**Kick-off: classroom robot car**

Colleges that teach mapping, navigation and machine vision want a small four-wheel robot car with a lidar and a camera that can be aimed. It must steer by its front wheels, as a road car does, because the lessons cover car kinematics. We expect to sell 3,000 a year.

The courseware and our stock fix these units:
- Raspberry Pi 5: 85 x 56 mm, four holes on 58 x 49 mm
- Lidar: 38.6 mm square, 34.8 mm high, with three screw ears
- USB camera: board 31.4 x 27.6 mm, holes on 24 x 23 mm
- Battery: 7.4 V, 2,200 mAh, 69 x 37 x 17 mm

Targets:
- At most 250 mm long, 200 mm wide and 200 mm high, with wheels and camera in any position; at most 1.4 kg with battery.
- 1.2 m/s on a level floor, and a ramp of 1 in 10.
- A U-turn between walls 0.9 m apart.
- Travel of the driven wheels measured in steps of 1 mm or finer.
- Camera: 80° to each side, and from 20° below the horizon to 80° above it.
- The lidar sees all round while the camera looks level or down.
- Half an hour of driving with everything running.
- The battery comes out without tools.
- It survives a 30 N knock on a front wheel that clips a table leg, and a hand pressing on its top with 50 N.

It runs indoors, on dry, smooth floors.

The parts that we make ourselves should cost under 40 euros a car, and tooling for the whole car must stay under 20,000 euros. We are a sheet-metal shop. Assembly is by hand with ordinary tools, and students will take the car apart, so everything must come undone again.

---

**What the floor and the ramp ask**

I take 1.2 kg as the working mass, or 11.8 N. A ramp of 1 in 10 needs 1.2 N, and rolling at 3% adds 0.35 N, so the drive must push with about 1.5 N. On smooth floors I can leave out suspension, and two driven rear wheels will do. With 67 mm tyres each motor needs 1.5 / 2 x 0.0335 = 0.025 N m. A 20:1 gear motor rated at 0.04 N m and 450 rpm gives 2.4 N for the pair and 450 / 60 x 0.21 = 1.6 m/s. Its encoder gives 13 pulses per motor turn, or 260 per wheel turn, which is 0.8 mm of floor per pulse.

**A frame without a big mould**

A moulded tub would be over 200 mm long, and its tool would eat much of the tooling money. Flat plates on pillars need no tool, but then the motors need brackets of their own. I choose a folded pan whose side walls carry the motors, with a deck 40 mm above it on four pillars. Three folded covers make the cab. All of it is 1.5 mm 5052-H32, laser cut, bent at one radius and anodised. The only other gauge is the tie rod's 2.5 mm.

The moulds go where the counts are high: one rim and one tyre (12,000 a year each) and one steering knuckle (6,000). The knuckle is symmetrical top to bottom, so the same piece turned over serves the other side.

**Steering inside 40 mm**

The simplest steering turns the whole front axle on a central pivot. At 29° the tyre's inner corner would then swing to 31 mm from the centreline, 55 mm behind the axle, where the battery's holder hangs. So each wheel gets its own kingpin, 84 mm apart, and the knuckle arms aim at the middle of the rear axle, 140 mm back. The inner wheel turns about 32° and the outer 26°. The mean of 29° gives 140 / tan 29° = 253 mm to the middle of the rear axle, and the outer front tyre sweeps a circle of about 0.75 m.

A standard servo standing upright measures 46 mm from its bottom to its horn and doesn't fit between pan and deck. Laid down with its shaft to the rear it takes 20 mm. An 18 mm arm stands up from its horn, and a drag link with ball ends runs from there to the right knuckle. The tie rod carries the motion to the left one, bowed to the rear round the horn and arm.

With the wheels straight, a 30 N knock at the tyre's outer edge acts 37.5 mm from the kingpin. The knuckle arm reaches 21 mm back, so the link sees 54 N and the servo 0.96 N m, against a stall torque of 1.7 N m. A jammed wheel is worse: 1.7 / 0.018 = 94 N with the arm centred, and about 120 N at full lock, where the link pulls on a shorter lever. A knock there gives 30 x 48 / 11 = 131 N, which overcomes the servo. If the tie rod takes all 120 N, its 11 mm bow gives 56 MPa. The stud under the drag link's ball bends over 8.9 mm: 120 x 8.9 / 1.33 = 800 MPa. That calls for a class 10.9 bolt (yield 940 MPa), and I have yet to work out what its nuts' tightening adds. At 33.5° a toe on the inner knuckle meets the plate over the kingpins, just past the range that the controller allows.

Each front wheel runs on two 623 bearings. An M3 cap screw is the axle, and it clamps the inner rings and their spacer to a brass coupling. The knock bends it at the thread root: 30 x 33 / 1.33 = 740 MPa, so I specify class 12.9. At full lock the lever is 44 mm and the stress 990 MPa, against a yield of 1,100. The knuckles are PA6-GF30, with crush ribs that centre the bearings. Their kingpins are tapping screws through brass bushes. The screws pull up tight on the brass, while the sheet keeps 0.4 mm of end play.

**Wheels that come off with one screw**

All four couplings end in a 12 mm hexagon, turned from hexagon bar, and one M4 screw holds each ABS rim. The rear couplings slide on the motor shafts, with a set screw on the flat. The hollow rubber tyres are stretched on without glue.

**Who looks over whom**

The lidar needs the highest seat. It stands on the roof at 123.5 mm, and its beam runs at about 151 mm. The camera sits ahead of it on the lower bonnet, and with the camera level the head tops out at 143.5 mm. A camera behind or above the lidar would either block the beam or look over the roof.

Two micro servos aim the head. The head's weight asks for about 0.01 N m at the tilt axis, and a third of the servo's 0.137 N m stall torque is 0.045. Two folded U brackets, one nodding inside the other, carry everything. The second tilt bearing is a turned steel pin.

**Power, boards and leads**

The battery lies across the car under the deck, between foam pads in a folded holder. A hook-and-loop strap shuts the right end. With the strap open, the plug pulled and the charging socket unclipped, a finger pushes the battery out over the pan's wall. On soft foam the pack can tip on its way, and a slit lithium cell can catch fire. A wall ending 0.5 mm below the pack would meet it with a bare edge, so the wall stops 6 mm below it, under the holder's floor. It has two vent slots, as a third would break through its top. A 1 mm polycarbonate slide, stuck on the holder's floor, covers both the holder's floor edge and the wall's, and its own outer end is rounded. The holder's side walls still end in bare edges 0.5 mm from the pack, and need edging before release. The strap runs through two slots in the slide.

The pack holds 7.4 x 2.2 = 16.3 Wh. Computer, lidar and camera take 14 W, or about 16 W before the converter. The motors at their rating take 8.3 W, and I allow 2 W for the servos and controller. At 26 W that is 37 minutes.

One controller board, with the computer's outline and holes, stands 20 mm above the computer on the same four columns. It holds the switch, a 10 A fuse, the 5.1 V converter, the motor bridges and the servo ports. With every drive stalled I estimate 8 A.

Motor leads rise through a slot at the deck's rear and the steering lead through one at its front. The pan, tilt and camera leads run behind the screen, and those of the moving head have a loop for the pan. The lidar's lead passes a grommet with a 10 mm bore, wide enough for its plug.

**Putting it together**

The steering servo goes into its bracket with horn and arm, and the bracket goes on the pan. The motors drop into open slots in the walls. Knuckles, links and the plate over the kingpins follow, then the deck with the battery holder already under it, then the boards and the front and rear covers. The top cover is built up on the bench with the lidar and the whole head, screwed down, and plugged in from the cab's open sides. Battery and wheels come last. Four screws free the top again.

**Check against the brief**

- Size: met. 224 mm long, 180 mm wide at full lock (159 mm straight), 178 mm high with the camera raised.
- Mass: met, 1.2 kg.
- Speed and ramp: met on paper, 1.6 m/s and 2.4 N against 1.5 N. Speed under load is to be tested.
- U-turn: met by estimate, 0.75 m.
- Travel steps: met, 0.8 mm.
- Camera: met. 90° to each side, 25° down, 90° up. The brackets touch at 26° down.
- Lidar view: met with the camera level or lower. From about 15° up the camera shades the beam ahead.
- Half an hour: 37 minutes calculated, to be tested.
- Battery without tools: met.
- Knock of 30 N: I expect a miss at full lock. At the tyre's outer edge I calculate 0.7 of yield in the axle with the wheels straight and 0.9 at full lock, before its tightening load is added. In the steering servo's bracket I estimate 0.65 straight, but at full lock it gets the servo's whole torque. It needs a thicker axle and a stiffer bracket, then is to be tested.
- Hand on top: to be tested. I estimate under 0.6 of yield at the rear cover's feet. The hand meets the lidar's hood first, or the lens when the camera points up, so their makers must tell us what those bear.
- Cost and tooling: not costed. Prices must be set against the 40 and 20,000 euros before release. One main sheet gauge, three small moulds, a shared knuckle and bar-turned couplings serve it.
- Comes undone: met for the structure, which threads hold. Clinch nuts and standoffs, bearings, pads, clips and the battery's slide stay put, so "everything" is missed. Whether they may is a question for the buyer.

Weak spots that stay open:
- The steering servo's bracket has no margin if a wheel stays jammed at full servo torque. By my estimate it would then yield, so it must get side flanges or thicker sheet.
- That bracket's screws clamp thin sheet, so I want them looked at after a shake test.
- The lower kingpin screw ends 0.95 mm from a turning spacer, so a longer one jams the wheel. The students' instructions must give its length.
- The flat parts are located only by their screws.
- The controller's buttons lie under the roof and are reached from the side.

design.py (build123d, millimetres) builds the pieces and their assembly, and ends with product, the parts list, where each made piece names the folder of its shop programs. Its other words: bodies: what moves as one, the first standing still; joins: how the copies of a body hold; joints: a tree, each at 0 in the pose drawn; loops: pins that close a linkage; rolls: how it runs on the floor; cables: drawn only; order: each copy with the way it comes from, and how far; show: about six seconds of the product at work; along: threaded on before the wire is fixed; in_place: wound, tied or threaded where it sits; yearly: how many are made in a year; spec: the ratings, loads, sizes and flows of such a product; drives: what moves each axis; tools: tool points with their payload. Part 1 of 2:

FILE: design.py
"""A robot car with Ackermann steering, a pan-tilt camera and a lidar.

+x is the car's left and +y its rear; the origin is on the floor under the middle of the front axle.
"""
from functools import cache
from math import asin, cos, radians, sin, tan

from build123d import *


# Sheet
T = 1.5
BEND_R = 1.5
CLEAR = {1.6: 1.8, 2: 2.4, 2.5: 2.9, 3: 3.4, 4: 4.5}  # clearance holes; a tapped hole is drawn at its thread's size
PITCH = {1.6: 0.35, 2: 0.4, 2.5: 0.45, 3: 0.5, 4: 0.7}
CLINCH_HOLE, CLINCH_H = 4.2, 1.5  # for self-clinching nuts and standoffs, M2.5 or M3, pressed in after anodising, 4.8 or more from edges
LEAD_IN = 0.3

# Axles and wheels
WHEELBASE = 140
FRONT_TRACK, REAR_TRACK = 133, 128
TYRE_R, TYRE_W = 33.5, 26
AXLE_Z = TYRE_R
TREAD_PITCHES, TREAD_DEPTH, TYRE_WALL = 24, 1, 1.8
RIM_R, RIM_WALL, FLANGE_R, FLANGE_T = 24, 1.5, 25.4, 1.5
BEAD_STRETCH, FLANGE_PLAY = 0.55, 0.15  # the tyre is stretched on, between the flanges
SPOKES, SPOKE_W, SPOKE_TURN = 10, 3.7, -5
FACE_R, REBATE, FLANGE_DRAFT = 19.8, 1, 0.2
HEX_AF, HEX_PLAY, SOCKET_DEPTH, WEB_T = 12, 0.2, 4.5, 2.5
COUPLING_L, COUPLING_D, COUPLING_HEX_L = 18, 11, 5
NOSE_D, NOSE_L, SET_SCREW_AT = 4.8, 0.7, 4.5
COUPLING_TAP, COUPLING_DRILL, COUPLING_PILOT, AXLE_TAP = 7, 8.6, 2.5, 8
SHAFT_D, SHAFT_IN, SHAFT_FLAT = 3, 8, 1  # the motor's shaft stops on the step of the coupling's bore

# Levels, each the upper face of a sheet
PAN_Z = 20
PILLAR_L, POST_L, PILLAR_AF = 40, 25, 5
DECK_UNDER = PAN_Z + PILLAR_L
DECK_Z = DECK_UNDER + T
PLATE_Z = PAN_Z + POST_L + T
BONNET_Z, ROOF_Z = 87.5, 123.5

# Chassis
HALF_W, NOSE_Y, TAIL_Y, VISOR_HALF = 46, -43, 171, 29
WALL_FROM, WALL_LOW, WALL_HIGH = 58, 33.5, 57  # the low part ends below the battery holder's floor
PILLARS = [(s * x, y) for x, y in ((25, -36.2), (39.5, 166)) for s in (1, -1)]
POSTS = [(35, -18.5), (-35, -18.5)]
FRONT_SLOT_Y, REAR_SLOT_Y = 21.5, 152.5
LEAD_HOLE, LEAD_HOLE_D, LEAD_BORE = (-17, 33.8), 6.5, 4.6

# Covers
COVER_HALF, COVER_SCREW_X, FOOT_W = 34, 31, 6.5
FRONT_WALL_Y, REAR_WALL_Y = -21.5, 151
SCREEN_FOOT, SCREEN_TOP = (27.5, BONNET_Z - T), (46.1, ROOF_Z - T)
FEET = [(s * COVER_SCREW_X, y) for y in (-28.8, 158) for s in (1, -1)]
BONNET_SCREWS = [(s * COVER_SCREW_X, -12.6) for s in (1, -1)]
ROOF_SCREWS = [(s * COVER_SCREW_X, 130) for s in (1, -1)]

# Steering
KINGPIN_X, ARM_L, ARM_ANGLE, ARM_T = 42, 22, 17, 4.5  # the arms aim at the middle of the rear axle
ARM_IN, ARM_BACK = ARM_L * sin(radians(ARM_ANGLE)), ARM_L * cos(radians(ARM_ANGLE))
LINK_X = KINGPIN_X - ARM_IN
KNUCKLE_R, KNUCKLE_HALF_L, KNUCKLE_HALF_H = 7.5, 6.5, 11.3
LOCK, FIN_T, FIN_DRAFT, TOE_FROM, TOE_TO, TOE_H = 33.5, 4.4, 0.75, 7.5, 12.5, 12.8  # at LOCK degrees the inner knuckle's toe meets the knuckle plate
BEARING_D, BEARING_W = 10, 4  # 623
BEARING_GAP, STUB_AXLE_L = 2 * (KNUCKLE_HALF_L - BEARING_W), 20  # the axle is a screw that clamps both inner rings and their spacer to the coupling
SEAT_PLAY, SHOULDER_PLAY, RIBS, RIB_R, RIB_PRESS = 0.1, 0.1, 6, 0.5, 0.15  # crush ribs centre each bearing
SLEEVE_D, SLEEVE_BORE, PIVOT_HOLE, LINK_HOLE = 4.5, 3.1, 4.6, 3.2
RECESS, END_PLAY, BUSH_CHAMFER = 1, 0.4, 0.15  # sleeve and collar stand in a recess at each end of the kingpin
JOURNAL_L = T + END_PLAY
SLEEVE_L = RECESS + JOURNAL_L
COLLAR_D, COLLAR_T, COLLAR_PILOT = 7, 2, 0.9
LOWER_KINGPIN = (3, 12)  # its point stays clear of the spacer that turns between the bearings
TIE_ROD_T, TIE_ROD_EYE, TIE_ROD_BOW, TIE_ROD_W, THIN_NUT_H = 2.5, 9, 7, 8, 1.5
BRACKET_Y, EAR_Y = -36, -3
BRACKET_SCREWS = [(s * 25.5, y) for s in (1, -1) for y in (-25, -15.6)]
SERVO_X, SERVO_Z = 10, 34.5
EAR_HOLES = [(s * 24.5, SERVO_Z + dz) for s in (1, -1) for dz in (5, -5)]  # standard servo, 49 x 10
EAR_T, HORN_PCD, HORN_D, HORN_ACCESS = 2.5, 14, 20, 6.2
STEER_HORN_H, STEER_ARM_TIP = 19, 11
STEER_DISC_T, STEER_ARM_L, STEER_ACCESS = 3, 18, 7
BALL_D, BALL_W, ROD_END_L, LINK_ROD_L, BALL_STUD_L = 6.8, 9, 16, 30, 25
STEER_ARM_Y = EAR_Y + STEER_HORN_H
SERVO_BALL = Vector(SERVO_X, STEER_ARM_Y + T + CLINCH_H + BALL_W / 2, SERVO_Z + STEER_ARM_L)  # a clinch nut holds the ball off the arm
LINK_SLEEVE_Z = AXLE_Z + ARM_T / 2 + THIN_NUT_H
TIE_ROD_Z = LINK_SLEEVE_Z + END_PLAY / 2
KNUCKLE_BALL = Vector(-LINK_X, ARM_BACK, LINK_SLEEVE_Z + SLEEVE_L + THIN_NUT_H + BALL_W / 2)  # the drag link lies 12 degrees askew at most, and its ends swivel 16

# Rear motors
MOTOR_FACE_X, MOTOR_HOLES, MOTOR_BOSS_D = HALF_W - T, 17, 7

# Battery
BATTERY, BATTERY_Y, BATTERY_ROOM = (69, 37, 17), 72, 0.5
HOLDER_SCREWS = [(s * 30, BATTERY_Y + dy) for s in (1, -1) for dy in (-27, 27)]
PAD, PAD_ROOM = (30, 28, 5), 3.5  # squeezed 30%, at 15 kPa
BATTERY_Z = DECK_UNDER - PAD_ROOM - BATTERY[2]
HOLDER_Z = BATTERY_Z - PAD_ROOM
HOLDER_WALL = BATTERY[1] / 2 + BATTERY_ROOM + T
STRAP_Y, STRAP_W, STRAP_T, STRAP_SLOT, TONGUE_X = 76, 10, 1, (13, 2.5), -41.5  # a strap shuts the holder's open right end
STRAP_X = -BATTERY[0] / 2 - STRAP_T
PLUG_W, PLUG_T, PLUG_L, SOCKET_L, PLUG_NOSE = 10.2, 5.2, 9, 11, 6  # XT30
CHARGE_L, PLUG_CLIP_L = 32, 12
PLUG_AT, CHARGE_AT = (-20, 50), (14, 44)  # x and z on the holder's front wall

# Boards: both have the Raspberry Pi's outline and its holes on 58 x 49
BOARD_L, BOARD_W, BOARD_T, BOARD_Y = 85, 56, 1.6, 89.2
BOARD_HOLES = [(x, y) for x in (19, -39) for y in (-24.5, 24.5)]
STACK = [(x, BOARD_Y + y) for x, y in BOARD_HOLES]
LOW_SPACER, HIGH_SPACER, SPACER_AF = 10, 20, 4.7
COMPUTER_Z = DECK_Z + LOW_SPACER
CONTROLLER_Z = COMPUTER_Z + BOARD_T + HIGH_SPACER
NETWORK_Y, USB_YS, USB_ZS, SOCKET_X = -17.8, (1.1, 19), (4.7, 12.9), 45.3
POWER_SOCKET_X, VIDEO_XS = -31.3, (-16.7, -3.3)
COOLER_PINS = [(-32.5, -8), (6, 16)]
MOTOR_PORTS = [(x, 24.3) for x in (-25, -9.5, 6, 29.7)]
SERVO_PORTS = [(37.5, -24.5 + 3.8 * k) for k in range(4)]
TERMINAL = (-24, -23.3)
STEER_PORT = (9.8, -23.8)
POWER_OUT_Y, DATA_PORT_Y, SWITCH_Y = -13.5, 0.5, 14  # USB-C plugs are 12.35 wide
BUTTONS = [(-31.5, 6), (-31, -4.2), (30.3, -1)]  # a fingertip apart, clear of the switch and near the cab's open sides
LAMP_YS, LAMP, LAMP_Z = (-5.2, 5.2), (3, 2.8, 2), 2.3

# Lidar
LIDAR_Y, LIDAR_W, LIDAR_BASE_H, LIDAR_SHOULDER, LIDAR_H, HOOD_D, LIDAR_EAR_T = 72.6, 38.6, 18.3, 23, 34.8, 35.3, 2.3
LIDAR_EARS = [(23.6, 0), (-23.6, 0), (-8.5, -23.4)]
LIDAR_HOLE, LIDAR_HOLE_D, LIDAR_BORE = (-9, 101.5), 12, 10  # the lead's plug, 8.4 across its corners, passes the grommet
ADAPTER_AT, ADAPTER_HOLES, ADAPTER_PORTS, ADAPTER_T, ADAPTER_STANDOFF = (-27, LIDAR_Y), 21, 10, 1.2, 6
ADAPTER_SCREWS = [(ADAPTER_AT[0], ADAPTER_AT[1] + s * ADAPTER_HOLES / 2) for s in (1, -1)]

# Pan and tilt
PAN_Y, TILT_Z, TILT_POSE = 4.3, 123, 11
MICRO_L, MICRO_W, MICRO_SHAFT = 22.3, 12, 5.7
MICRO_MIDDLE, MICRO_EARS, MICRO_HORN_H = MICRO_L / 2 - MICRO_SHAFT, 28, 16.5
MICRO_HOLES = [MICRO_MIDDLE + s * MICRO_EARS / 2 for s in (-1, 1)]
YOKE_Z, YOKE_HALF, YOKE_W = BONNET_Z + MICRO_HORN_H, 22.5, 18.6
CRADLE_HALF, CRADLE_FRONT = 16.5, -24.3
TILT_SERVO_X = MICRO_HORN_H + T - YOKE_HALF
TILT_SPACER_L = CRADLE_HALF - T + TILT_SERVO_X - EAR_T
PIN_D, PIN_L = 6, YOKE_HALF - CRADLE_HALF
PIN_THREAD, PIN_STUD, PIN_NECK, PIN_RELIEF = 3, 3.5, 2.2, 0.9
PIN_KEY, PIN_SOCKET, PIN_DRILL = 2.5, 2, 3.6  # a hexagon socket in the pin's plain end takes a straight driver
CAMERA_Z, CAMERA_GAP, CAMERA_T = 4.5, 7, 1.5
CAMERA_HOLES = [(x, z) for x in (12, -12) for z in (11.5, -11.5)]
LENS_HOLES, LENS_EAR_H = [(9.7, 0), (-9.7, 0)], 3.6

LOW = (Align.CENTER, Align.CENTER, Align.MIN)
HIGH = (Align.CENTER, Align.CENTER, Align.MAX)
FRONT_VIEW = Plane.XZ
SIDE_VIEW = Plane.YZ


# ---------------------------------------------------------------- sketches

def outline(corners, plane=Plane.XY):
    """A closed sketch through corners (u, v), or (u, v, radius) where it is rounded."""
    with BuildSketch(plane) as sketch:
        Polygon(*[c[:2] for c in corners], align=None)
        for u, v, *radius in corners:
            if radius:
                fillet(sketch.vertices().sort_by_distance((u, v, 0))[0], radius[0])
    return sketch.sketch


def both_sides(corners):
    """The corners of a symmetric outline, from those of one half."""
    return corners + [(-u, *rest) for u, *rest in reversed(corners)]


def folded(line, plane):
    """The section of a bent sheet. line is one of its faces; the metal lies to its left."""
    points = [Vector(p) for p in line]
    lefts = [Vector(0, 0, 1).cross(b - a).normalized() for a, b in zip(points, points[1:])]
    near, far = [line[0]], [tuple(points[0] + lefts[0] * T)[:2]]
    for point, a, b in zip(points[1:], lefts, lefts[1:]):
        radii = (BEND_R + T, BEND_R) if a.cross(b).Z > 0 else (BEND_R, BEND_R + T)
        mitre = point + (a + b) * (T / (1 + a.dot(b)))
        near.append((point.X, point.Y, radii[0]))
        far.append((mitre.X, mitre.Y, radii[1]))
    return outline(near + [line[-1], tuple(points[-1] + lefts[-1] * T)[:2]] + far[::-1], plane)


def circles(d, places, plane=Plane.XY):
    with BuildSketch(plane) as sketch:
        with Locations(*places):
            Circle(d / 2)
    return sketch.sketch


def slots(length, width, places, plane=Plane.XY):
    with BuildSketch(plane) as sketch:
        with Locations(*places):
            SlotOverall(length, width)
    return sketch.sketch


def hexagon(across_flats, plane=Plane.XY):
    """Its corners lie on x."""
    with BuildSketch(plane) as sketch:
        RegularPolygon(across_flats / 2, 6, major_radius=False)
    return sketch.sketch


def serration(d, teeth, plane):
    corners = [(d / 2 - 0.25 * (k % 2), radians(180 * k / teeth)) for k in range(2 * teeth)]
    return outline([(r * cos(a), r * sin(a)) for r, a in corners], plane)


def level(z):
    return Plane.XY.offset(z)


def across(y):
    """The plane at y, with u along x and v along z."""
    return FRONT_VIEW.offset(-y)


def slope(foot, top):
    """The plane of a slanted panel between two points (y, z), with u along x and v up the panel."""
    return Plane((0, *foot), x_dir=(1, 0, 0), z_dir=(0, foot[1] - top[1], top[0] - foot[0]))


def pierce(sketch, reach=2 * T):
    """Cuts a sketch through the sheet that it lies on."""
    extrude(sketch, reach, both=True, mode=Mode.SUBTRACT)


def trim(sketch):
    """Keeps what lies inside an outline."""
    extrude(sketch, 200, both=True, mode=Mode.INTERSECT)


def turned(corners, mode=Mode.ADD):
    """Revolves an outline (radius, z) about z."""
    revolve(outline(corners, FRONT_VIEW), Axis.Z, mode=mode)


def strap_slot(z, outward=0):
    with BuildSketch(level(z)) as slot:
        with Locations((STRAP_X + STRAP_SLOT[1] / 2 - outward, STRAP_Y)):
            SlotOverall(*STRAP_SLOT, rotation=90)
    return slot.sketch


def arrow(y, z):
    return outline([(-2.6, z + 1.8, 0.6), (0, z - 2.6, 0.6), (2.6, z + 1.8, 0.6)], across(y))


# ---------------------------------------------------------------- chassis sheets

def make_pan():
    under, flat = PAN_Z - T, HALF_W - T - BEND_R
    with BuildPart() as pan:
        channel = [(-HALF_W, WALL_HIGH), (-HALF_W, under), (HALF_W, under), (HALF_W, WALL_HIGH)]
        extrude(folded(channel, across(WALL_FROM)), TAIL_Y - WALL_FROM, dir=(0, 1, 0))
        trim(outline([(WALL_FROM, 0), (WALL_FROM, 31, 2), (66, WALL_LOW, 2), (94, WALL_LOW, 1), (111.5, WALL_HIGH, 1), (160, WALL_HIGH, 2), (TAIL_Y, 46, 2), (TAIL_Y, 0)], SIDE_VIEW))
        nose = [(28, -40.5, 3), (47.5, -6, 4), (47.5, 5, 4), (30, 30, 4), (30, 42, 4), (flat, WALL_FROM - 3), (flat, WALL_FROM)]
        extrude(outline(both_sides(nose), level(under)), T, dir=(0, 0, 1))
        for z, end in ((23.2, 91), (28.2, 96)):
            pierce(outline([(66, z), (end, z), (end + 2.3, z + 2.3), (68.3, z + 2.3)], SIDE_VIEW), HALF_W + 1)
        pierce(outline([(107, 28.5, 1), (112, 28.5, 1), (112, 36.5, 1), (107, 36.5, 1)], SIDE_VIEW), HALF_W + 1)
        with BuildSketch(SIDE_VIEW) as motor_seat:  # the motors drop into open slots
            with Locations((WHEELBASE, WALL_HIGH)):
                SlotCenterToCenter(2 * (WALL_HIGH - AXLE_Z), MOTOR_BOSS_D + 0.4, rotation=90)
            with Locations((WHEELBASE, AXLE_Z)), GridLocations(MOTOR_HOLES, 0, 2, 1):
                Circle(CLEAR[2.5] / 2)
        pierce(motor_seat.sketch, HALF_W + 1)
        floor = level(PAN_Z)
        pierce(circles(CLEAR[3], PILLARS, floor))
        pierce(circles(CLEAR[2.5], POSTS, floor))
        pierce(circles(CLINCH_HOLE, BRACKET_SCREWS, floor))
        pierce(circles(PIVOT_HOLE, [(KINGPIN_X, 0), (-KINGPIN_X, 0)], floor))
    return pan.part


def make_deck():
    top, visor_foot = level(DECK_Z), 43.3
    with BuildPart() as deck:
        extrude(folded([(TAIL_Y, DECK_Z), (NOSE_Y, DECK_Z), (NOSE_Y, visor_foot)], SIDE_VIEW), HALF_W, both=True)
        trim(outline(both_sides([(VISOR_HALF, NOSE_Y - 1), (VISOR_HALF, -39.5), (45.5, -12, 5), (45.5, 7, 5), (31, 38, 4), (HALF_W, 59.5, 3), (HALF_W, TAIL_Y, 4)])))
        for s in (1, -1):
            pierce(outline([(s * VISOR_HALF, 55), (s * 19.3, visor_foot), (s * VISOR_HALF, visor_foot)], across(NOSE_Y)))
        pierce(arrow(NOSE_Y, 54.7))
        pierce(slots(36, 13, [(0, FRONT_SLOT_Y)], top))
        pierce(slots(53, 13, [(0, REAR_SLOT_Y)], top))
        pierce(circles(LEAD_HOLE_D, [LEAD_HOLE], top))
        pierce(circles(CLEAR[3], PILLARS, top))
        pierce(circles(CLEAR[2.5], [(37, 1.3), (-37, 1.3)] + [(x, y) for x in (37, -21) for y in (69.3, 118.3)], top))
        pierce(circles(CLINCH_HOLE, FEET[2:] + STACK, top))
        pierce(circles(2.5, FEET[:2] + HOLDER_SCREWS, top))  # tapped through the sheet, 3.3 pitches
        pierce(strap_slot(DECK_Z))
    return deck.part


def make_nose_bracket():
    fold = T + BEND_R
    with BuildPart() as bracket:
        extrude(folded([(BRACKET_Y, PLATE_Z), (BRACKET_Y, PAN_Z), (EAR_Y, PAN_Z), (EAR_Y, SERVO_Z + 10)], SIDE_VIEW), 29, both=True)
        plan = [(21, BRACKET_Y - 1), (21, -31, 1), (29, -29, 2), (29, EAR_Y + 1), (20.5, EAR_Y + 1), (20.5, EAR_Y - fold - 1, 0.75)]
        trim(outline(both_sides(plan)))
        pattern = [(s * x, 34) for s in (1, -1) for x in (3, 10, 17)] + [(x, 34 + z) for x in (10, -10) for z in (7, -7)]
        pierce(circles(2.8, pattern, across(BRACKET_Y)))
        pierce(circles(CLEAR[3], EAR_HOLES, across(EAR_Y)))
        pierce(circles(CLEAR[3], BRACKET_SCREWS, level(PAN_Z)))
    return bracket.part


def at_lock(along, aside):
    """A point of the left knuckle's fin when it stands at the lock: along the fin from the kingpin, and aside toward the plate."""
    angle = radians(ARM_ANGLE + LOCK)
    return KINGPIN_X - along * sin(angle) - aside * cos(angle), along * cos(angle) - aside * sin(angle)


def make_knuckle_plate():
    flank = FIN_T / 2 - KNUCKLE_HALF_H * tan(radians(FIN_DRAFT))
    lock_stop = [(39, 5.5, 2), (*at_lock(TOE_FROM - 1.5, flank), 0.75), (*at_lock(TOE_TO + 0.5, flank), 1)]
    with BuildPart() as plate:
        extrude(outline(both_sides([(38, -22.5, 3), (47.5, -4, 4), (47.5, 5.5, 5), *lock_stop, (23, -1, 4)])), T, dir=(0, 0, 1))
        pierce(circles(CLEAR[2.5], POSTS))
        pierce(circles(PIVOT_HOLE, [(KINGPIN_X, 0), (-KINGPIN_X, 0)]))
    return plate.part


def make_battery_holder():
    under, wall, lip = HOLDER_Z - T, HOLDER_WALL, BATTERY[0] / 2 + BATTERY_ROOM + T
    with BuildPart() as holder:
        hat = [(-wall - 10, DECK_UNDER - T), (-wall, DECK_UNDER - T), (-wall, under), (wall, under), (wall, DECK_UNDER - T), (wall + 10, DECK_UNDER - T)]
        extrude(folded([(BATTERY_Y + y, z) for y, z in hat], SIDE_VIEW), 33.5, both=True)
        trim(outline(both_sides([(33.5, BATTERY_Y - wall - 10, 2), (33.5, BATTERY_Y + wall + 10, 2)])))
        extrude(folded([(0, under), (lip, under), (lip, under + 10)], across(BATTERY_Y)), 6, both=True)  # the battery is pushed out from this side
        front, back = (STRAP_Y + s * (STRAP_SLOT[0] / 2 + 3) for s in (-1, 1))
        extrude(outline([(0, front), (0, back), (TONGUE_X, back, 2), (TONGUE_X, front, 2)], level(under)), T, dir=(0, 0, 1))
        pierce(strap_slot(HOLDER_Z))
        pierce(circles(CLEAR[2.5], HOLDER_SCREWS, level(DECK_UNDER)))
    return holder.part


def make_battery_slide():
    """It covers the sheet edges that the battery passes on its way out: the holder's and the pan wall's."""
    low, high, end = HOLDER_Z, HOLDER_Z + 1, -47.5
    with BuildPart() as slide:
        extrude(outline([(-17, low), (end, low, 0.4), (end, high, 0.4), (-17, high)], across(BATTERY_Y)), 22, both=True)
        plan = [(17, 18, 2), (17, 34.5), (21, 34.5, 1), (21, 44.5, 1), (17, 48.5)]  # across the slide, and out to the car's right
        trim(outline(both_sides(plan), Plane((0, BATTERY_Y, low), x_dir=(0, 1, 0), z_dir=(0, 0, 1))))
        pierce(strap_slot(low))
        pierce(strap_slot(low, 8.6))  # the strap comes back up just outside the holder's tongue
    return slide.part


def make_battery_pad():
    with BuildPart() as pad:
        with BuildSketch():
            RectangleRounded(PAD[0], PAD[1], 3)
        extrude(amount=PAD[2])
    return pad.part


# ---------------------------------------------------------------- covers

def between_feet(y):
    """What is cut away under a cover's wall, to leave its two feet."""
    return outline(both_sides([(COVER_HALF - FOOT_W, DECK_Z - 1), (COVER_HALF - FOOT_W, DECK_Z + T + BEND_R + 0.8, 0.75)]), across(y))


def make_front_cover():
    toe, flange, tail = -32.5, BONNET_Z - 2 * T, -8.5
    with BuildPart() as cover:
        line = [(toe, DECK_Z), (FRONT_WALL_Y, DECK_Z), (FRONT_WALL_Y, 79.1), (-16.7, flange), (tail, flange)]
        extrude(folded(line, SIDE_VIEW), COVER_HALF, both=True)
        trim(outline(both_sides([(COVER_HALF, toe, 2), (COVER_HALF, tail, 2)])))
        pierce(between_feet(FRONT_WALL_Y), 12)
        pierce(arrow(FRONT_WALL_Y, 74.5))
        pierce(circles(CLEAR[2.5], FEET[:2], level(DECK_Z)))
        pierce(circles(2.5, BONNET_SCREWS, level(flange + T)), T)  # tapped through the sheet, 3.3 pitches
    return cover.part


def make_top_cover():
    nose, tail = -16, 140.5
    screen, bonnet, roof = slope(SCREEN_FOOT, SCREEN_TOP), level(BONNET_Z), level(ROOF_Z)
    with BuildPart() as cover:
        extrude(folded([(nose, SCREEN_FOOT[1]), SCREEN_FOOT, SCREEN_TOP, (tail, SCREEN_TOP[1])], SIDE_VIEW), 41, both=True)
        trim(outline(both_sides([(COVER_HALF, nose, 2.5), (COVER_HALF, 51, 3), (40, 65.5, 3), (40, 130.5, 2), (30, tail, 2)])))
        pierce(outline(both_sides([(21, 19.5, 1), (24, 22.5, 1), (24, 29.2, 1), (21, 32.2, 1)]), screen))
        for s in (1, -1):
            pierce(outline([(s * 21, 7, 0.4), (s * 27.4, 13.2, 0.4), (s * 21, 13.2, 0.4)], screen))
            pierce(outline([(s * 23.6, 7, 0.4), (s * 30, 7, 0.4), (s * 30, 13.2, 0.4)], screen))
        with BuildSketch(bonnet) as servo_opening:
            with Locations((0, PAN_Y + MICRO_MIDDLE)):
                Rectangle(MICRO_W + 0.6, MICRO_L + 0.6)  # micro servo
        pierce(servo_opening.sketch)
        pierce(circles(CLEAR[2], [(0, PAN_Y + y) for y in MICRO_HOLES], bonnet), T)
        pierce(circles(2.3, [(x, y) for x in (20.3, -20.3) for y in (6.6, 14.6)], bonnet))
        pierce(circles(CLEAR[2.5], BONNET_SCREWS, bonnet))
        pierce(circles(CLEAR[2.5], ROOF_SCREWS, roof))
        pierce(circles(3.6, [(21, 58.8), (-21, 58.8)] + [(x, y) for x in (4, 20) for y in (96, 117)], roof))
        pierce(slots(20, 3, [(11, 107.5), (11, 128.5)], roof))
        pierce(circles(LIDAR_HOLE_D, [LIDAR_HOLE], roof))
        pierce(circles(CLINCH_HOLE, ADAPTER_SCREWS, roof))
        pierce(circles(2.5, [(x, LIDAR_Y + y) for x, y in LIDAR_EARS], roof), T)  # tapped through the sheet after bending, 3.3 pitches
    return cover.part


def make_rear_cover():
    knee, top, nose, toe = (REAR_WALL_Y, 107.5), (138, ROOF_Z - 2 * T), 125.5, 162
    wall = across(REAR_WALL_Y)
    with BuildPart() as cover:
        extrude(folded([(nose, top[1]), top, knee, (REAR_WALL_Y, DECK_Z), (toe, DECK_Z)], SIDE_VIEW), COVER_HALF, both=True)
        trim(outline(both_sides([(COVER_HALF, nose, 2), (COVER_HALF, toe, 2)])))
        pierce(between_feet(REAR_WALL_Y), 12)
        pierce(outline(both_sides([(22.3, 5.3, 1), (25, 8, 1), (25, 12, 1), (22.3, 14.7, 1)]), slope(knee, top)))
        pierce(circles(4.6, [(x, z) for x in (-24, -8, 8, 24) for z in (75.5, 95.5)], wall))
        pierce(slots(52.6, 4.6, [(0, 85.5)], wall))
        pierce(circles(CLEAR[2.5], FEET[2:], level(DECK_Z)))
        pierce(circles(2.5, ROOF_SCREWS, level(top[1])))  # tapped through the sheet, 3.3 pitches
    return cover.part


# ---------------------------------------------------------------- pan and tilt

def make_pan_bracket():
    axis, half = TILT_Z - YOKE_Z, YOKE_W / 2
    high = axis + 9.7
    with BuildPart() as bracket:
        extrude(folded([(-YOKE_HALF, high), (-YOKE_HALF, 0), (YOKE_HALF, 0), (YOKE_HALF, high)], FRONT_VIEW), half, both=True)
        trim(outline(both_sides([(half, -1), (half, high - 4.3, 2), (half - 3.8, high, 2)]), SIDE_VIEW))
        pierce(circles(HORN_ACCESS, [(0, axis)], SIDE_VIEW), YOKE_HALF + 1)
        pierce(circles(HORN_ACCESS, [(0, 0)]))
        pierce(circles(CLEAR[2], [(HORN_PCD / 2, 0), (-HORN_PCD / 2, 0)]))
        pierce(circles(CLEAR[2], [(0, axis + HORN_PCD / 2), (0, axis - HORN_PCD / 2)], SIDE_VIEW.offset(-YOKE_HALF)))
    return bracket.part


def make_tilt_bracket():
    back, low, high = 13, -11.5, 20.5
    right, front = SIDE_VIEW.offset(-CRADLE_HALF), across(CRADLE_FRONT)
    with BuildPart() as bracket:
        extrude(folded([(-CRADLE_HALF, back), (-CRADLE_HALF, CRADLE_FRONT), (CRADLE_HALF, CRADLE_FRONT), (CRADLE_HALF, back)], Plane.XY), high, both=True)
        cheek = [(CRADLE_FRONT - 1, low), (8, low, 3), (back, -6.5, 3), (back, 6.3, 3), (8.3, 11, 3), (-13.3, 11, 1), (-20.3, high, 1), (CRADLE_FRONT - 1, high)]
        trim(outline(cheek, SIDE_VIEW))
        pierce(circles(CLINCH_HOLE, [(0, 0)], SIDE_VIEW.offset(CRADLE_HALF)))
        with BuildSketch(right) as shaft_slot:  # the servo's shaft slides in from below
            with Locations((0, low)):
                SlotCenterToCenter(-2 * low, 8.4, rotation=90)
        pierce(shaft_slot.sketch)
        pierce(circles(CLEAR[2], [(-y, 0) for y in MICRO_HOLES], right), T)
        pierce(circles(CLEAR[1.6], [(x, CAMERA_Z + z) for x, z in CAMERA_HOLES], front), T)
        pierce(slots(11, 5, [(0, 13)], front))  # for the camera's lead
    return bracket.part


def make_tilt_pin():
    """It screws into the tilt bracket's nut, with thread-locker."""
    r, stud, neck = PIN_D / 2, PIN_THREAD / 2, PIN_NECK / 2
    with BuildPart() as pin:
        turned([(0, -PIN_STUD), (stud - 0.3, -PIN_STUD), (stud, 0.3 - PIN_STUD), (stud, -PIN_RELIEF), (neck, -PIN_RELIEF), (neck, 0),
                (r - 0.3, 0), (r, 0.3), (r, PIN_L), (0, PIN_L)])
        point = PIN_L - PIN_DRILL
        turned([(0, point), (PIN_KEY / 2, point + 0.3 * PIN_KEY), (PIN_KEY / 2, PIN_L), (0, PIN_L)], Mode.SUBTRACT)
        extrude(hexagon(PIN_KEY, level(PIN_L)), -PIN_SOCKET, mode=Mode.SUBTRACT)
    return pin.part


# ---------------------------------------------------------------- steering

def knuckle_core():
    """The two bearing seats and the shoulder between them."""
    with BuildPart() as core:
        extrude(circles(BEARING_D - 2, [(0, 0)], SIDE_VIEW), KNUCKLE_HALF_L, both=True)
        seat, floor = (BEARING_D + SEAT_PLAY) / 2, BEARING_GAP / 2 - SHOULDER_PLAY
        for s in (1, -1):
            section = [(floor, 0), (floor, seat), (KNUCKLE_HALF_L - 0.4, seat), (KNUCKLE_HALF_L, seat + 0.4), (KNUCKLE_HALF_L, 0)]
            revolve(outline([(s * x, r) for x, r in section]), Axis.X)
        with BuildSketch(SIDE_VIEW):
            with PolarLocations((BEARING_D - RIB_PRESS) / 2 + RIB_R, RIBS):
                Circle(RIB_R)
        extrude(amount=KNUCKLE_HALF_L - 0.6, both=True, mode=Mode.SUBTRACT)
    return core.part


def make_knuckle():
    """Turned over, the left knuckle is the right one."""
    with BuildPart() as knuckle:
        extrude(circles(2 * KNUCKLE_R, [(0, 0)], SIDE_VIEW), KNUCKLE_HALF_L, both=True)
        turned([(0, -KNUCKLE_HALF_H), (3.8, -KNUCKLE_HALF_H), (4, 0), (3.8, KNUCKLE_HALF_H), (0, KNUCKLE_HALF_H)])
        with BuildSketch():
            with Locations((1.4, 0)):
                Circle(5)
            with Locations((-ARM_IN, ARM_BACK)):
                Circle(4)
            make_hull()
        extrude(amount=ARM_T / 2, both=True)
        fillet([e for e in knuckle.edges().filter_by(Axis.X) if e.center().Y > 0 and abs(abs(e.center().Z) - ARM_T / 2) < 0.01], 1)
        with BuildSketch() as fin:
            Rectangle(FIN_T, TOE_TO, rotation=ARM_ANGLE, align=(Align.CENTER, Align.MIN))
        for s in (1, -1):
            extrude(fin.sketch, TOE_H, dir=(0, 0, s), taper=FIN_DRAFT)
            floor, pilot, recess = KNUCKLE_HALF_H - RECESS, 1.2, PIVOT_HOLE / 2  # pilot for the kingpins' tapping screws
            end = [(0, 0), (pilot, 0), (pilot, floor - LEAD_IN), (pilot + LEAD_IN, floor), (recess, floor), (recess, KNUCKLE_HALF_H - LEAD_IN), (recess + LEAD_IN, KNUCKLE_HALF_H),
                   (TOE_FROM, KNUCKLE_HALF_H), (TOE_FROM + 0.2, TOE_H), (0, TOE_H)]
            turned([(r, s * z) for r, z in end], Mode.SUBTRACT)
        add(knuckle_core(), mode=Mode.SUBTRACT)
        pierce(circles(LINK_HOLE, [(-ARM_IN, ARM_BACK)]))
    return knuckle.part


def bush_end(z, way):
    """Corners of a bush's end at z, from the bore out over its lead-in. way: where the bush lies from there."""
    return [(SLEEVE_BORE / 2, z), (SLEEVE_D / 2 - BUSH_CHAMFER, z), (SLEEVE_D / 2, z + way * LEAD_IN)]


def make_sleeve():
    with BuildPart() as sleeve:
        turned(bush_end(0, 1) + bush_end(SLEEVE_L, -1)[::-1])
    return sleeve.part


def make_collar():  # its journal runs in the pan, and its pilot locates the knuckle
    rim = [(SLEEVE_D / 2, -COLLAR_T), (COLLAR_D / 2, -COLLAR_T), (COLLAR_D / 2, 0), (SLEEVE_D / 2, 0)]
    with BuildPart() as collar:
        turned(bush_end(-COLLAR_T - COLLAR_PILOT, 1) + rim + bush_end(JOURNAL_L, -1)[::-1])
    return collar.part


def make_tie_rod():  # bowed round the servo's horn and arm
    eyes, outer, inner = [(LINK_X, 0), (-LINK_X, 0)], LINK_X + TIE_ROD_EYE / 2, LINK_X - TIE_ROD_EYE / 2
    with BuildPart() as rod:
        bow = [(outer, TIE_ROD_BOW + TIE_ROD_W, 4 + TIE_ROD_W), (outer, 0), (inner, 0), (inner, TIE_ROD_BOW, 4)]
        extrude(outline(both_sides(bow)), TIE_ROD_T, dir=(0, 0, 1))
        extrude(circles(TIE_ROD_EYE, eyes), TIE_ROD_T)
        pierce(circles(PIVOT_HOLE, eyes))
    return rod.part


def make_steering_arm():
    """A plate as wide as the horn's disc, whose straight flanks taper to the drag link's eye."""
    flank = asin((HORN_D - STEER_ARM_TIP) / 2 / STEER_ARM_L)
    hub, tip = [(d / 2 * cos(flank), y + d / 2 * sin(flank)) for d, y in ((HORN_D, 0), (STEER_ARM_TIP, STEER_ARM_L))]
    with BuildPart() as arm:
        with BuildSketch():
            with BuildLine():
                Line(hub, tip)
                ThreePointArc(tip, (0, STEER_ARM_L + STEER_ARM_TIP / 2), (-tip[0], tip[1]))
                Line((-tip[0], tip[1]), (-hub[0], hub[1]))
                ThreePointArc((-hub[0], hub[1]), (0, -HORN_D / 2), hub)
            make_face()
        extrude(amount=T, dir=(0, 0, 1))
        pierce(circles(STEER_ACCESS, [(0, 0)]))
        pierce(circles(CLEAR[3], horn_holes()[2:]))
        pierce(circles(CLINCH_HOLE, [(0, STEER_ARM_L)]))
    return arm.part


# ---------------------------------------------------------------- wheels: z points outward, from the tyre's middle

def coupling_body(depth):
    """Tapped M4 for the wheel's screw at its outer end, and bored so deep for the shaft at its inner end."""
    r, shoulder, corner = COUPLING_D / 2, COUPLING_L - COUPLING_HEX_L, HEX_AF / 2 / cos(radians(30))
    tapped, drilled, bore, pilot = COUPLING_L - COUPLING_TAP, COUPLING_L - COUPLING_DRILL, SHAFT_D / 2, COUPLING_PILOT / 2
    with BuildPart() as body:
        extrude(hexagon(HEX_AF), COUPLING_L)
        turned([(0, 0), (NOSE_D / 2, 0), (NOSE_D / 2, NOSE_L), (r - 0.3, NOSE_L), (r, NOSE_L + 0.3), (r, shoulder), (corner + 0.1, shoulder),
                (corner + 0.1, COUPLING_L - 0.9), (corner - 0.8, COUPLING_L), (0, COUPLING_L)], Mode.INTERSECT)
        turned([(0, 0), (bore + LEAD_IN, 0), (bore, LEAD_IN), (bore, depth), (pilot, depth), (pilot, drilled - 0.25), (1.65, drilled), (1.65, tapped), (2, tapped), (2, COUPLING_L),
                (0, COUPLING_L)], Mode.SUBTRACT)
    return body.part


def make_coupling():
    """Reamed for the motor's shaft, with a set screw for its flat."""
    with BuildPart() as coupling:
        add(coupling_body(SHAFT_IN))
        extrude(circles(3, [(0, SET_SCREW_AT)], SIDE_VIEW), COUPLING_D / 2 + 1, mode=Mode.SUBTRACT)
    return coupling.part


def make_front_coupling():
    """Tapped M3 for the stub axle."""
    return coupling_body(AXLE_TAP)


SPOKE_UNDERSIDE = [(8, -SOCKET_DEPTH), (9.5, -SOCKET_DEPTH), (RIM_R - RIM_WALL, 4)]


def spoke_window(z, gain, outer=RIM_R - RIM_WALL - 0.3):
    """The opening between two spokes at height z, wider all round by gain."""
    half = radians(180 / SPOKES)
    apex = (SPOKE_W / 2 - gain) / sin(half)
    with BuildSketch(level(z)) as window:
        Polygon((apex, 0), (apex + 30, -30 * tan(half)), (apex + 30, 30 * tan(half)), align=None)
        Circle(outer + gain, mode=Mode.INTERSECT)
        fillet(window.vertices().sort_by(Axis.X)[0], 0.4 + gain)
    return window.sketch


def flange(seat, lip=FLANGE_R):
    """Corners of the rim's flange, from the tyre's seat outward."""
    return [(seat, TYRE_W / 2 - FLANGE_T - FLANGE_DRAFT), (lip, TYRE_W / 2 - FLANGE_T), (lip, TYRE_W / 2)]


def make_rim():
    half, inner, dish = TYRE_W / 2, RIM_R - RIM_WALL, (4.8, WEB_T + 0.8)
    with BuildPart() as rim:
        with BuildSketch(FRONT_VIEW):
            with BuildLine():
                Polyline(dish, (4.6, WEB_T), (8, WEB_T), *SPOKE_UNDERSIDE, (inner + 0.2, -half), *[(r, -z) for r, z in flange(RIM_R)[::-1]], *flange(RIM_R), (FACE_R, half))
                ThreePointArc((FACE_R, half), (11.5, 10.2), dish)
            make_face()
        revolve(axis=Axis.Z)
        window = loft([spoke_window(-6, 0), spoke_window(half + 1, 0.3)], mode=Mode.PRIVATE)
        rebate = loft([spoke_window(half - REBATE, 0.2, inner + 0.2), spoke_window(half, 0.24, inner + 0.2)], mode=Mode.PRIVATE)
        with PolarLocations(0, SPOKES, start_angle=180 / SPOKES):
            add([window, rebate], mode=Mode.SUBTRACT)
        turned([(0, -SOCKET_DEPTH), (8.7, -SOCKET_DEPTH), (8.55, WEB_T), (0, WEB_T)])
        extrude(hexagon(HEX_AF + HEX_PLAY), SOCKET_DEPTH, dir=(0, 0, -1), taper=-0.6, mode=Mode.SUBTRACT)  # 12 mm wheel hexagon
        pierce(circles(CLEAR[4], [(0, 0)]), WEB_T)
    return rim.part


def crown():
    """The tread's section: an arc with rounded shoulders."""
    side, shoulder, seat = TYRE_W / 2 - 0.1, TYRE_R - 1.5, TYRE_R - 3.5
    with BuildSketch(FRONT_VIEW) as section:
        with BuildLine():
            Polyline((shoulder, -side), (seat, -side), (seat, side), (shoulder, side))
            ThreePointArc((shoulder, side), (TYRE_R, 0), (shoulder, -side))
        make_face()
        fillet(section.vertices().group_by(Axis.X)[-1], 1)
    return section.sketch


def carcass(inside):
    """Corners of the tyre's section under the tread, so far inside its skin."""
    r, half = TYRE_R - TREAD_DEPTH - 0.15 - inside, TYRE_W / 2 - 1.2 * inside
    return [(r - 2.2, half), (r - 1.3, half - 0.7), (r, 5.5)]


def tread_pitch():
    """One pitch of the maze: two hooked blocks and two shoulder blocks, each with its sipe."""
    hook = [(-6, 3.8), (1.8, 3.8), (1.8, 0.55), (-3, 0.55), (-3, -3.8), (-6, -1.4)]
    hook_sipe = [(0.7, 2.7), (-5, 2.7), (-5, -1), (-4, -1), (-4, 1.7), (0.7, 1.7)]
    shoulder = [(14, 1.6), (8.4, 1.6), (7.1, 0.3), (7.1, -4.7), (8.4, -6), (14, -6), (14, -2.7), (10.4, -2.7), (10.4, -1.7), (14, -1.7)]
    shoulder_sipe = [(11.2, 0.5), (8.8, 0.5), (8.2, -0.1), (8.2, -4.3), (8.8, -4.9), (11.2, -4.9), (11.2, -3.9), (9.2, -3.9), (9.2, -0.5), (11.2, -0.5)]
    with BuildPart() as blocks:
        for way in (1, -1):
            plane = Plane((TYRE_R - 4.5, 0, 0), x_dir=(0, 0, way), z_dir=(1, 0, 0))
            for block, sipe in ((hook, hook_sipe), (shoulder, shoulder_sipe)):
                extrude(outline(block, plane), 6, dir=(1, 0, 0))
                extrude(outline(sipe, plane), 6, dir=(1, 0, 0), mode=Mode.SUBTRACT)
        revolve(crown().rotate(Axis.Z, -15), Axis.Z, 30, mode=Mode.INTERSECT)
    return blocks.part


@cache
def make_tyre():
    half = TYRE_W / 2
    hollow = [(0, half - 3.8), (FLANGE_R + 0.5, half - 3.8), (FLANGE_R + 1.8, half - 1.2 * TYRE_WALL)]
    with BuildPart() as tyre:
        turned(both_walls(flange(RIM_R - BEAD_STRETCH, FLANGE_R + FLANGE_PLAY) + carcass(0)))
        with PolarLocations(0, TREAD_PITCHES):
            add(tread_pitch())
        turned(both_walls(hollow + carcass(TYRE_WALL)), Mode.SUBTRACT)
    return tyre.part


def both_walls(corners):
    return corners + [(r, -z) for r, z in reversed(corners)]


# ---------------------------------------------------------------- boards

def board_blank():
    with BuildSketch() as blank:
        RectangleRounded(BOARD_L, BOARD_W, 3)
        with Locations(*BOARD_HOLES):
            Circle(1.35, mode=Mode.SUBTRACT)
    return blank.sketch


def make_controller():
    with BuildPart() as board:
        extrude(board_blank(), BOARD_T)
    return board.part


def make_computer():
    with BuildPart() as board:
        extrude(board_blank(), BOARD_T)
        for x, y, size in ((-10, 24.5, (51, 5, 2.5)), (6.3, -19.5, (3, 15.5, 4)), (12.4, -19.5, (3, 15.5, 4)), (-41, 2, (3, 11, 4)), (24.3, 24, (3, 6, 4.2)), (15, 7, (12, 12, 1.2))):
            with Locations((x, y, BOARD_T)):
                Box(*size, align=LOW)
        with Locations((-10, 24.5, BOARD_T)), GridLocations(2.54, 2.54, 20, 2):
            Box(0.64, 0.64, 8.5, align=LOW)
        with Locations((-37, 2, 0)):
            Box(12, 12, 1.4, align=HIGH)
        pierce(circles(3, COOLER_PINS), BOARD_T)
        extrude(circles(3.2, [(SOCKET_X - 10.6, NETWORK_Y + s * 5.7) for s in (1, -1)]), -1.8)  # the network socket's pegs
        with Locations(*[(SOCKET_X - 13.6, NETWORK_Y + s * 7.8, 0) for s in (1, -1)], *[(SOCKET_X - x, y + s * 6.5, 0) for x in (5, 10.7) for y in USB_YS for s in (1, -1)]):
            Box(1.4, 0.4, 1.4, align=HIGH)  # the shields' legs
    return board.part


def make_cooler():
    with BuildPart() as cooler:
        with Locations((-13, 4, 0)):
            Box(44, 30, 4, align=LOW)
        with Locations((-28.5, 4, 4)), GridLocations(3, 0, 5, 1):
            Box(1, 30, 8, align=LOW)
        with Locations((-6, 4, 4)):
            Box(30, 30, 9.7, align=LOW)
        with BuildSketch(level(13.7)):
            with Locations((-6, 4)):
                Circle(11.5)
                Circle(6, mode=Mode.SUBTRACT)
        extrude(amount=-7, mode=Mode.SUBTRACT)
        extrude(circles(2.9, COOLER_PINS), -BOARD_T)
        extrude(circles(4, COOLER_PINS, level(-BOARD_T)), -1.5, taper=30)
    return cooler.part


def make_network_socket():
    """Sockets have their mouth at x = 0 and stand on z = 0."""
    with BuildPart() as socket:
        Box(21.3, 16, 13.8, align=(Align.MAX, Align.CENTER, Align.MIN))
        extrude(outline(both_sides([(2, 0.8), (2, 2.5), (3.2, 2.5), (3.2, 4), (5.9, 4), (5.9, 11.2)]), SIDE_VIEW), 15, dir=(-1, 0, 0), mode=Mode.SUBTRACT)  # RJ45
        with Locations(*[(0, y, LAMP_Z) for y in LAMP_YS]):
            add(make_lamp(), mode=Mode.SUBTRACT)
        with Locations((-13.6, -8, 0), (-13.6, 8, 0)):
            Box(1.4, 0.5, 2, align=LOW)
        with Locations((-19.8, -8, 3.2), (-19.8, 8, 3.2)):
            Box(0.8, 0.4, 1.4, mode=Mode.SUBTRACT)
    return socket.part


def make_lamp():
    with BuildPart() as lamp:
        Box(*LAMP, align=(Align.MAX, Align.CENTER, Align.CENTER))
        with Locations((-LAMP[0], 0, -0.5)):
            Box(1, LAMP[1], LAMP[2] + 1)  # its shoulder, behind the shield
    return lamp.part


def make_usb_socket():
    with BuildPart() as socket:
        Box(17.3, 13.3, 16.4, align=(Align.MAX, Align.CENTER, Align.MIN))
        with Locations(*[(0, 0, z) for z in USB_ZS]):
            Box(0.5, 14.8, 4, align=(Align.MAX, Align.CENTER, Align.CENTER))
            Box(18, 12.3, 5.1, mode=Mode.SUBTRACT)  # USB A
            add(make_usb_tongue(), mode=Mode.SUBTRACT)
        with Locations((0, 0, 16.4)):
            Box(0.5, 11, 0.6, align=(Align.MAX, Align.CENTER, Align.MIN))
        with Locations((-5.5, 0, 16.4)), GridLocations(0, 6, 1, 2):
            Box(7, 2, 0.3, align=HIGH, mode=Mode.SUBTRACT)  # the shell's spring tongues
        with Locations((-5.5, 0, 0)), Locations(*[(0, s * 6.65, z) for s in (1, -1) for z in USB_ZS]):
            Box(7, 0.4, 1.8, mode=Mode.SUBTRACT)
    return socket.part


def make_usb_tongue():
    with BuildPart() as tongue:
        with Locations((-11, 0, 1.2)):
            Box(10.5, 11.1, 1.8, align=(Align.MIN, Align.CENTER, Align.CENTER))
            Box(2, 11.1, 4, align=(Align.MAX, Align.CENTER, Align.CENTER))
    return tongue.part

def make_small_socket(width):
    with BuildPart() as socket:
        extrude(slots(width, 3.2, [(0, 1.6)], FRONT_VIEW), -7.3)
        extrude(slots(width - 0.6, 2.6, [(0, 1.6)], FRONT_VIEW), -6.2, mode=Mode.SUBTRACT)
    return socket.part


def make_adapter():
    with BuildPart() as adapter:
        Box(20, 28, ADAPTER_T, align=HIGH)
        with Locations((6.5, 0, -ADAPTER_T)), GridLocations(0, ADAPTER_PORTS, 1, 2):
            Box(7, 9, 3.3, align=HIGH)
        pierce(circles(CLEAR[2.5], [(0, ADAPTER_HOLES / 2), (0, -ADAPTER_HOLES / 2)]))
    return adapter.part


def make_battery():
    with BuildPart() as battery:
        Box(*BATTERY, align=LOW)
        fillet(battery.edges().filter_by(Axis.X), 5)
        fillet(battery.faces().filter_by(Axis.X).edges(), 1.6)
    return battery.part


def make_battery_strap():  # through the deck and the holder's tongue, and back on itself
    under = HOLDER_Z - T
    with BuildPart() as strap:
        with BuildSketch(across(STRAP_Y)):
            eye = Polygon((STRAP_X, under), (STRAP_X, DECK_Z), (-HALF_W, DECK_Z), (-HALF_W, DECK_UNDER), (TONGUE_X, under), align=None)
            offset(amount=STRAP_T)
            Polygon((-HALF_W, DECK_UNDER), (-HALF_W - 2 * STRAP_T, DECK_UNDER), (-HALF_W + 0.6, DECK_UNDER - 15), (-HALF_W + 2.6, DECK_UNDER - 15), align=None)
            add(eye, mode=Mode.SUBTRACT)
        extrude(amount=STRAP_W / 2, both=True)
    return strap.part


def plug_section(inside=0):
    """One end is round, which keys the plug. Plugs lie along x on z = 0, and meet at x = 0."""
    half, low, high = PLUG_W / 2 - inside, inside, PLUG_T - inside
    return outline([(-half, low), (half, low, 2.3 - inside), (half, high, 2.3 - inside), (-half, high)], SIDE_VIEW)


def make_battery_plug():
    with BuildPart() as plug:
        extrude(plug_section(), PLUG_L, dir=(-1, 0, 0))
        extrude(plug_section(0.65), PLUG_NOSE, dir=(1, 0, 0))
    return plug.part


def make_battery_socket():
    with BuildPart() as socket:
        extrude(plug_section(), SOCKET_L, dir=(1, 0, 0))
        extrude(plug_section(0.6), PLUG_NOSE + 0.3, dir=(1, 0, 0), mode=Mode.SUBTRACT)
    return socket.part


def make_charge_socket():  # on the battery's own lead, for the charger's 5.5 x 2.5 plug
    r, mouth = PLUG_W / 2, CHARGE_L / 2
    with BuildPart() as socket:
        turned([(0, -mouth), (2.5, -mouth), (r, 8 - mouth), (r, mouth, 0.8), (2.9, mouth), (2.9, mouth - 9.5), (1.25, mouth - 9.5), (1.25, mouth - 1.5, 1), (0, mouth - 1.5)])
    return socket.part


def make_plug_clip():  # self-adhesive; its floor is z = 0
    half = PLUG_W / 2
    with BuildPart() as clip:
        jaw = [(half + 1, -1), (half + 1, 8.8, 0.5), (half - 0.2, 8.8), (half - 0.6, 8), (half, 6.4), (half, 0)]
        extrude(outline(both_sides(jaw), SIDE_VIEW), PLUG_CLIP_L / 2, both=True)
    return clip.part


# ---------------------------------------------------------------- bought drives: z is the output's axis

def make_motor():
    """The gearbox's face is z = 0."""
    with BuildPart() as motor:
        turned([(0, 1.2), (MOTOR_BOSS_D / 2, 1.2), (MOTOR_BOSS_D / 2, 0), (11.7, 0), (12, -0.3), (12, -15), (12.2, -15), (12.2, -33.5), (11.5, -33.5), (11.5, -41, 1), (0, -41)])
        with Locations((12.5, 0, -37.5)):
            Box(5, 14, 5)  # PH 2.0 socket, six pins
        with Locations((15, 0, -37.5)):
            Box(6, 12.6, 3.6, mode=Mode.SUBTRACT)
        pierce(circles(SHAFT_D + 0.06, [(0, 0)]), 8)
        pierce(circles(2.5, [(0, MOTOR_HOLES / 2), (0, -MOTOR_HOLES / 2)]), 4.5)
    return motor.part


def make_motor_shaft():
    tip = REAR_TRACK / 2 - COUPLING_L + SHAFT_IN - MOTOR_FACE_X
    with BuildPart() as shaft:
        turned([(0, -7.9), (SHAFT_D / 2 - 0.005, -7.9), (SHAFT_D / 2 - 0.005, tip - 0.3), (SHAFT_D / 2 - 0.3, tip), (0, tip)])
        with Locations((SHAFT_FLAT, 0, 2.5)):
            Box(2, 4, 10, align=(Align.MIN, Align.CENTER, Align.MIN), mode=Mode.SUBTRACT)
    return shaft.part


def make_steering_servo():
    """Servos have z = 0 under their ears, and their origin on the shaft."""
    middle = SERVO_X
    with BuildPart() as servo:
        with BuildSketch(level(-27)):
            with Locations((middle, 0)):
                RectangleRounded(40, 20, 1.5)
        extrude(amount=37)
        with BuildSketch():
            with Locations((middle, 0)):
                RectangleRounded(54.6, 18.5, 1.5)
            with Locations(*[(middle + x, z - SERVO_Z) for x, z in EAR_HOLES]):
                Circle(1.8, mode=Mode.SUBTRACT)
        extrude(amount=EAR_T)
        extrude(circles(13, [(0, 0)]), 12)
        with Locations((middle - 21, 0, -15.5)):
            Box(8, 6.4, 7, mode=Mode.SUBTRACT)  # the lead's socket
        extrude(circles(6, [(0, 0)], level(4)), 8, mode=Mode.SUBTRACT)
    return servo.part


def make_servo_shaft(d, teeth, foot, neck, tip, screw):
    with BuildPart() as shaft:
        extrude(circles(d, [(0, 0)], level(foot)), neck - foot)
        extrude(serration(d, teeth, level(neck)), tip - neck, dir=(0, 0, 1))
        extrude(circles(screw, [(0, 0)], level(tip)), -6, mode=Mode.SUBTRACT)
    return shaft.part


def make_horn(d, teeth, neck, tip, face, hub_d, disc_t, screw):
    with BuildPart() as horn:
        extrude(circles(hub_d, [(0, 0)], level(neck)), face - neck)
        extrude(circles(HORN_D, [(0, 0)], level(face)), -disc_t)
        extrude(serration(d + 0.02, teeth, level(neck)), tip - neck, dir=(0, 0, 1), mode=Mode.SUBTRACT)
        pierce(circles(CLEAR[screw], [(0, 0)], level(face)), face - tip)
        pierce(circles(screw, horn_holes(), level(face)), disc_t)
    return horn.part


def horn_holes():
    r = HORN_PCD / 2
    return [(r, 0), (-r, 0), (0, r), (0, -r)]


def make_micro_servo():
    with BuildPart() as servo:
        with BuildSketch(level(7)):
            with Locations((0, MICRO_MIDDLE)):
                RectangleRounded(MICRO_W, MICRO_L, 0.5)
        extrude(amount=-23.2)
        with BuildSketch():
            with Locations((0, MICRO_MIDDLE)):
                RectangleRounded(MICRO_W, 31.4, 0.5)
            with Locations(*[(0, y) for y in MICRO_HOLES]):
                Circle(CLEAR[2] / 2, mode=Mode.SUBTRACT)
            with Locations((0, MICRO_HOLES[0] - 2), (0, MICRO_HOLES[1] + 2)):
                Rectangle(1, 4, mode=Mode.SUBTRACT)
        extrude(amount=EAR_T)
        with BuildSketch(level(7)):
            Circle(MICRO_SHAFT - 0.1)
            with Locations((0, 6)):
                Circle(2.8)
        extrude(amount=3.2)
        extrude(circles(4.9, [(0, 0)], level(5)), 6, mode=Mode.SUBTRACT)
    return servo.part


def make_rod_end():
    with BuildPart() as end:
        Cylinder(4.75, 3.4)
        extrude(circles(5, [(0, 0)], SIDE_VIEW.offset(5.5)), ROD_END_L - 5.5)
        with Locations((5, 0, 0)):
            Box(3, 4, 3.4)
        Sphere(BALL_D / 2 + 0.03, mode=Mode.SUBTRACT)
        extrude(circles(3, [(0, 0)], SIDE_VIEW.offset(ROD_END_L)), -9, mode=Mode.SUBTRACT)
    return end.part


def make_rod_end_ball():
    with BuildPart() as ball:
        Sphere(BALL_D / 2)
        Cylinder(2.4, BALL_W)
        Hole(1.52)
    return ball.part


# ---------------------------------------------------------------- bought sensors

def lidar_block(low, high):
    """A slice of the lidar's square housing, which narrows toward its top."""
    with BuildPart() as block:
        for z in (low, high):
            with BuildSketch(level(z)):
                RectangleRounded(LIDAR_W - 0.045 * z, LIDAR_W - 0.045 * z, 2)
        loft()
    return block.part


def make_lidar():
    with BuildPart() as base:
        add(lidar_block(0, LIDAR_BASE_H))
        chamfer(base.edges().group_by(Axis.Z)[0], 0.5)
        with BuildSketch():
            for x, y in LIDAR_EARS:
                with Locations((x, y)):
                    Circle(3.4)
                    with Locations((0, 3) if y else (-3 * x / abs(x), 0)):
                        Rectangle(*((6.8, 6) if y else (6, 6.8)))
        extrude(amount=LIDAR_EAR_T)
        pierce(circles(CLEAR[2.5], LIDAR_EARS))
        for k, height in enumerate((3, 7, 11, 13.5, 11, 9, 11, 13.5, 10.5, 7, 3.5, 2)):
            with Locations((2.4 * k - 13.2, -LIDAR_W / 2, LIDAR_EAR_T)):
                Box(0.4, 1.3, height, align=LOW, mode=Mode.SUBTRACT)
        with Locations((LIDAR_HOLE[0], LIDAR_W / 2, 4)):
            Box(7.6, 8, 3.6, mode=Mode.SUBTRACT)  # ZH 1.5 socket, four pins
        extrude(circles(6.1, [(0, 0)], level(8)), LIDAR_H, mode=Mode.SUBTRACT)
    return base.part


def make_lidar_hood():
    r = HOOD_D / 2
    with BuildPart() as hood:
        add(lidar_block(LIDAR_BASE_H, LIDAR_SHOULDER))
        turned([(0, LIDAR_SHOULDER), (r, LIDAR_SHOULDER), (r - 0.2, LIDAR_H, 0.7), (0, LIDAR_H)])
        extrude(circles(HOOD_D - 2.6, [(0, 0)], level(LIDAR_BASE_H)), LIDAR_H - LIDAR_BASE_H - 1.2, mode=Mode.SUBTRACT)
        pierce(circles(3.8, [(x, y) for x in (15.4, -15.4) for y in (15.4, -15.4)], level(LIDAR_SHOULDER)), 2.5)
    return hood.part


def make_lidar_rotor():
    with BuildPart() as rotor:
        turned([(0, 8.1), (3, 8.1), (3, 19), (15, 19), (15, 32.5), (0, 32.5)])
        extrude(circles(7, [(5, 28), (-5, 28)], across(-9)), 8, mode=Mode.SUBTRACT)
    return rotor.part


def make_camera_board():
    """The camera's parts have z along the line of sight, from the board's back, and y up."""
    with BuildPart() as board:
        Box(31.4, 27.6, CAMERA_T, align=LOW)
        with Locations((0, 8.5, 0)):
            Box(9, 4, 3.5, align=HIGH)
        pierce(circles(CLEAR[1.6], CAMERA_HOLES + LENS_HOLES))
        pads = [(13.6, 6.7 - 2.7 * k) for k in range(6)] + [(-13.6, 6.7), (-13.6, 4)] + [(x, 11) for x in (-1, 2.2, 6.5, 8.7)] + [(x, -10.8) for x in (3.2, 5.2, 7, 8.8)]
        pierce(circles(1, pads))
    return board.part


def make_lens():
    with BuildPart() as lens:
        with Locations((0, 0, CAMERA_T)):
            Box(15.4, 15.4, 4.5, align=LOW)
        extrude(slots(23, 3.6, [(0, 0)], level(CAMERA_T)), LENS_EAR_H)
        pierce(circles(1.6, LENS_HOLES, level(CAMERA_T)), LENS_EAR_H)
        turned([(0, 6), (6.9, 6), (6.9, 15), (6, 15), (6, 15.4), (7.3, 15.4), (7.3, 19), (8.6, 19.3), (8.6, 20.6), (7.6, 20.6), (7.6, 22.6, 0.5), (6.4, 22.6), (5.9, 21), (0, 21)])  # M12 x 0.5 lens
        with Locations((0, 0, 6)), PolarLocations(6.8, 18):
            Cylinder(0.6, 8.8, align=LOW)
    return lens.part


def make_lens_glass():
    with BuildPart() as glass:
        with BuildSketch(FRONT_VIEW):
            with BuildLine():
                Polyline((0, 22.3), (0, 21), (5.8, 21), (5.8, 21.3))
                TangentArc((0, 22.3), (5.8, 21.3), tangent=(1, 0))
            make_face()
        revolve(axis=Axis.Z)
    return glass.part


# ---------------------------------------------------------------- standard parts

HEADS = {  # across and high: ISO 7045 for M1.6, JIS B1111 pan heads for M2 and M4, and its low binding heads for M2.5 and M3
    1.6: (3.2, 1.3), 2: (3.5, 1.3), 2.5: (5.3, 1.5), 3: (6.3, 1.9), 4: (7, 2.6)}
TAPPING_HEADS = {2.9: (5.5, 2.4), 3: (5.7, 2.5)}
BOLT_HEADS = {3: (5.5, 2)}  # ISO 4017
NUT = {2: (4, 1.6, 2.2), 3: (5.5, 2.4, 4)}  # across flats, height, and height with a nylon ring
